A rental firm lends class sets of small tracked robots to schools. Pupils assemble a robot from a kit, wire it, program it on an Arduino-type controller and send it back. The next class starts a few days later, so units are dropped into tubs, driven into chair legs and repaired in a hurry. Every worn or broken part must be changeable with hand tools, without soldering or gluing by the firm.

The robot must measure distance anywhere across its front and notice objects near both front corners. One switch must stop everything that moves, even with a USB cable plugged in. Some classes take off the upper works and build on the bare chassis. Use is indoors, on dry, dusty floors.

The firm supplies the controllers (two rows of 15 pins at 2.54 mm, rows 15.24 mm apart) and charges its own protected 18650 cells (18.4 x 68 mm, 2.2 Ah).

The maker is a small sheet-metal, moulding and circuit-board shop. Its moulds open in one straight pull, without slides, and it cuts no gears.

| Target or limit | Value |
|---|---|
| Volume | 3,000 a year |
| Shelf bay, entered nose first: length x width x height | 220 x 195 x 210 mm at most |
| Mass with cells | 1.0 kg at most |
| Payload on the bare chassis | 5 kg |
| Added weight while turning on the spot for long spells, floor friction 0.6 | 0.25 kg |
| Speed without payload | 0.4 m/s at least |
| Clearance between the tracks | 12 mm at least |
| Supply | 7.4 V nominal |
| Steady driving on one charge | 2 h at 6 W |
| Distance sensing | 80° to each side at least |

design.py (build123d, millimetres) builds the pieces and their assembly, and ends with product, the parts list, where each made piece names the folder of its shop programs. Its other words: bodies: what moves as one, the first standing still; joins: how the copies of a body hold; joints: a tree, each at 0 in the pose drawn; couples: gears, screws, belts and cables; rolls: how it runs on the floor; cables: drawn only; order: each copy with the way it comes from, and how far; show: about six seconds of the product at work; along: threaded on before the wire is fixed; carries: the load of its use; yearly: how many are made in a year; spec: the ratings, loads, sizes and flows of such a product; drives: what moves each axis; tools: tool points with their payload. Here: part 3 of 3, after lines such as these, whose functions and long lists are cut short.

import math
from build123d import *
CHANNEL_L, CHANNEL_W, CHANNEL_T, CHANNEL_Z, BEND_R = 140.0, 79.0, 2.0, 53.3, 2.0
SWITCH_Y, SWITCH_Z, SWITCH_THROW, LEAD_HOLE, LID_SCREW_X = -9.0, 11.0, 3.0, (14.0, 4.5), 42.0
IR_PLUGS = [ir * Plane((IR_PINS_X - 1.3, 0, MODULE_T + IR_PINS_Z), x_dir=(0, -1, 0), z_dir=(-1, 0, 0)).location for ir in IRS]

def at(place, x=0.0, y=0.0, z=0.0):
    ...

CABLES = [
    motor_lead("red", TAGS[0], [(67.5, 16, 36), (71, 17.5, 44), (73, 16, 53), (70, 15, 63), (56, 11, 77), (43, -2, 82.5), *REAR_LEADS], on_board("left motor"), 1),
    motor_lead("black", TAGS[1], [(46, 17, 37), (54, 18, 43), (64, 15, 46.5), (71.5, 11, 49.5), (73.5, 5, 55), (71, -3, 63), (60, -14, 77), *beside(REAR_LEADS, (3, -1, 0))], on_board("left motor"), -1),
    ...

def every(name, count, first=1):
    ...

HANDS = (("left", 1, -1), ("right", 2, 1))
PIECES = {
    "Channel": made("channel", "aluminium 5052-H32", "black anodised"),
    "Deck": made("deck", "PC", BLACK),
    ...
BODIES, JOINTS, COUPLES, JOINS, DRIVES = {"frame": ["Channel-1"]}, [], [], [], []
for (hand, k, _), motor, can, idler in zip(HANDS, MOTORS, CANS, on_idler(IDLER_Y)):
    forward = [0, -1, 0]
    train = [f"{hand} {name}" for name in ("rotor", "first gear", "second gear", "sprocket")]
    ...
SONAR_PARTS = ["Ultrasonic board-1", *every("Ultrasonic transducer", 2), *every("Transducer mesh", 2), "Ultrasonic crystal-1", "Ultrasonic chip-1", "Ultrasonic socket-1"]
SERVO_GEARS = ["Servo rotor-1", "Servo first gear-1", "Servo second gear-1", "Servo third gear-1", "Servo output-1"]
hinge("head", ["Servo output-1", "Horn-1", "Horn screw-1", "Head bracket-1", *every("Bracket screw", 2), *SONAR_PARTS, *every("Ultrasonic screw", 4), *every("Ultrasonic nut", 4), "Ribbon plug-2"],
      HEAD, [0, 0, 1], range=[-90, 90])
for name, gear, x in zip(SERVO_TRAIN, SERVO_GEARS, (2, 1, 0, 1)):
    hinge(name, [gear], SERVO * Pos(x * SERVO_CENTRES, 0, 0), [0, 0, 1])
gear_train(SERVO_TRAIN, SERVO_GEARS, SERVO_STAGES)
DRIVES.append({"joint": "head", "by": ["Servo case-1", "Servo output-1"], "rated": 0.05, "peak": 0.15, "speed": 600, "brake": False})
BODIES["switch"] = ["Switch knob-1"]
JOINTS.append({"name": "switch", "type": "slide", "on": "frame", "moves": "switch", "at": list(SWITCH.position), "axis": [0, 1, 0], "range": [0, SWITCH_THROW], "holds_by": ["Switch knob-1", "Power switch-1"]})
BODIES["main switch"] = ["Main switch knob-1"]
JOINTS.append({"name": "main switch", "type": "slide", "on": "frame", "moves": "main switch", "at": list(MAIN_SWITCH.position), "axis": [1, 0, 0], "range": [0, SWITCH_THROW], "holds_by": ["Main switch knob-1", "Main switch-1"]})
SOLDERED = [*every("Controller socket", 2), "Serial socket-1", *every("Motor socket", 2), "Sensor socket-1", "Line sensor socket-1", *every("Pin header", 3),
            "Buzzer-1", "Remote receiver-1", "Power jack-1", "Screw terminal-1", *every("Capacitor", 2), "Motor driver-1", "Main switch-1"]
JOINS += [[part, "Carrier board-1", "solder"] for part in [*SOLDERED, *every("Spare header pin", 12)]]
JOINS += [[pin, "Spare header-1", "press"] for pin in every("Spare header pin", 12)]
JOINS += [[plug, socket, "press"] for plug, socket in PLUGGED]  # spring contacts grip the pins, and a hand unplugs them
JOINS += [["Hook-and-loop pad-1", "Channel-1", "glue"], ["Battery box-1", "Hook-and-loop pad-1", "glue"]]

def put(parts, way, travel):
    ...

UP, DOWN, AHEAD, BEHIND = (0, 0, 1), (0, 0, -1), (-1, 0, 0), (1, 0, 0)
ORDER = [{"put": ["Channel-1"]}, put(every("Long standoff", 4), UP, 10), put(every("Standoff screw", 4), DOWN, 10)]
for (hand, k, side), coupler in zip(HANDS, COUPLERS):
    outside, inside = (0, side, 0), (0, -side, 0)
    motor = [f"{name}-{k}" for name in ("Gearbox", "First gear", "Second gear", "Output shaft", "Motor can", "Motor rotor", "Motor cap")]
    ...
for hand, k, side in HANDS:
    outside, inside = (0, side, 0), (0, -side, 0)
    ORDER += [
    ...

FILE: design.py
for hand, k, side in HANDS:
    ORDER.append({"put": [f"Track-{k}"], "in_place": "wound"})  # opened at one pin, laid round the wheels and pinned again
ORDER += [
    put(["Hook-and-loop pad-1"], UP, 10),
    put(["Battery box-1", *every("Cell contact", 2), "Cell bridge-1", *every("Cell spring", 2), "Power switch-1", "Switch knob-1"], UP, 55),
    put(every("Cell", 2), UP, 30), put(["Battery lid-1"], UP, 30), put(["Lid screw-1"], UP, 12),
    {"group": "deck", "steps": [
        {"put": ["Deck-1"]}, put(every("Short standoff", 4), UP, 10), put(every("Standoff screw", 4, 9), DOWN, 10),
        put(["Servo case-1", "Servo motor-1", *SERVO_GEARS, "Servo potentiometer-1", "Servo board-1"], DOWN, 20), put(every("Servo screw", 2), UP, 15), put(every("Servo nut", 2), DOWN, 20),
        put(every("Infrared washer", 2), UP, 10),
        *[put([f"Infrared {name}-{k}" for name in ("board", "trimmer", "comparator", "emitter", "photodiode", "header")], UP, 10) for k in (1, 2)],
        put(every("Infrared screw", 2), UP, 15), put(every("Infrared nut", 2), DOWN, 10)]},
    put(["@deck"], UP, 30), put(every("Standoff screw", 4, 5), UP, 10),
    # The leads are threaded up through the deck's front hole while it is still open, and the barrel plug goes into the loose board
    {"group": "board", "steps": [{"put": ["Carrier board-1"]}, put([*SOLDERED, "Main switch knob-1"], UP, 15), put(["Spare header-1", *every("Spare header pin", 12)], UP, 15), put(["Barrel plug-1"], (0, 1, 0), 15)]},
    put(["@board"], UP, 15), put(every("Standoff screw", 4, 13), UP, 10),
    put(["Controller-1", *every("Controller pins", 2), "USB socket-1"], UP, 15),
    *[put([f"Jumper plug-{k}"], at(plug, z=1) - at(plug), 7) for k, plug in zip((4, 5), IR_PLUGS)],
    {"group": "head", "steps": [{"put": ["Head bracket-1"]}, put(["Horn-1"], DOWN, 10), put(every("Bracket screw", 2), UP, 10)]},
    put(["@head"], UP, 15), put(["Horn screw-1"], UP, 10),
    put(SONAR_PARTS, BEHIND, 20), put(every("Ultrasonic screw", 4), AHEAD, 15), put(every("Ultrasonic nut", 4), BEHIND, 10),
    put(["Ribbon plug-2"], BEHIND, 10), put([*every("Motor plug", 2), "Ribbon plug-1", *every("Jumper plug", 3)], UP, 15)]

product = {
    "name": "Tracked Arduino tank robot kit",
    "yearly": 3000,
    "pieces": PIECES, "bodies": BODIES, "joins": JOINS, "joints": JOINTS, "couples": COUPLES, "drives": DRIVES,
    "tools": [{"on": "Channel-1", "at": [0, 0, CHANNEL_Z], "payload_kg": 5}],
    "rolls": {"along": [-1, 0, 0], "wheels": [[f"{hand} sprocket", f"Sprocket outer-{k}"] for hand, k, _ in HANDS]},
    "cables": CABLES,
    "order": ORDER,
    "show": [{"move": {"switch": SWITCH_THROW}, "seconds": 0.5}, {"move": {"main switch": SWITCH_THROW}, "seconds": 0.5}, {"move": {"roll": 160}, "seconds": 1.5}, {"move": {"head": 80}, "seconds": 0.8},
             {"move": {"head": -80}, "seconds": 1.2}, {"move": {"head": 0}, "seconds": 0.6}, {"move": {"roll": 0}, "seconds": 1.5}],
    "carries": [{"on": ["Channel-1"], "newtons": 49}],
    "spec": {"size": [190, 174, None], "grams": 900, "volts": 7.4, "watts": 6, "run_hours": 2},
}
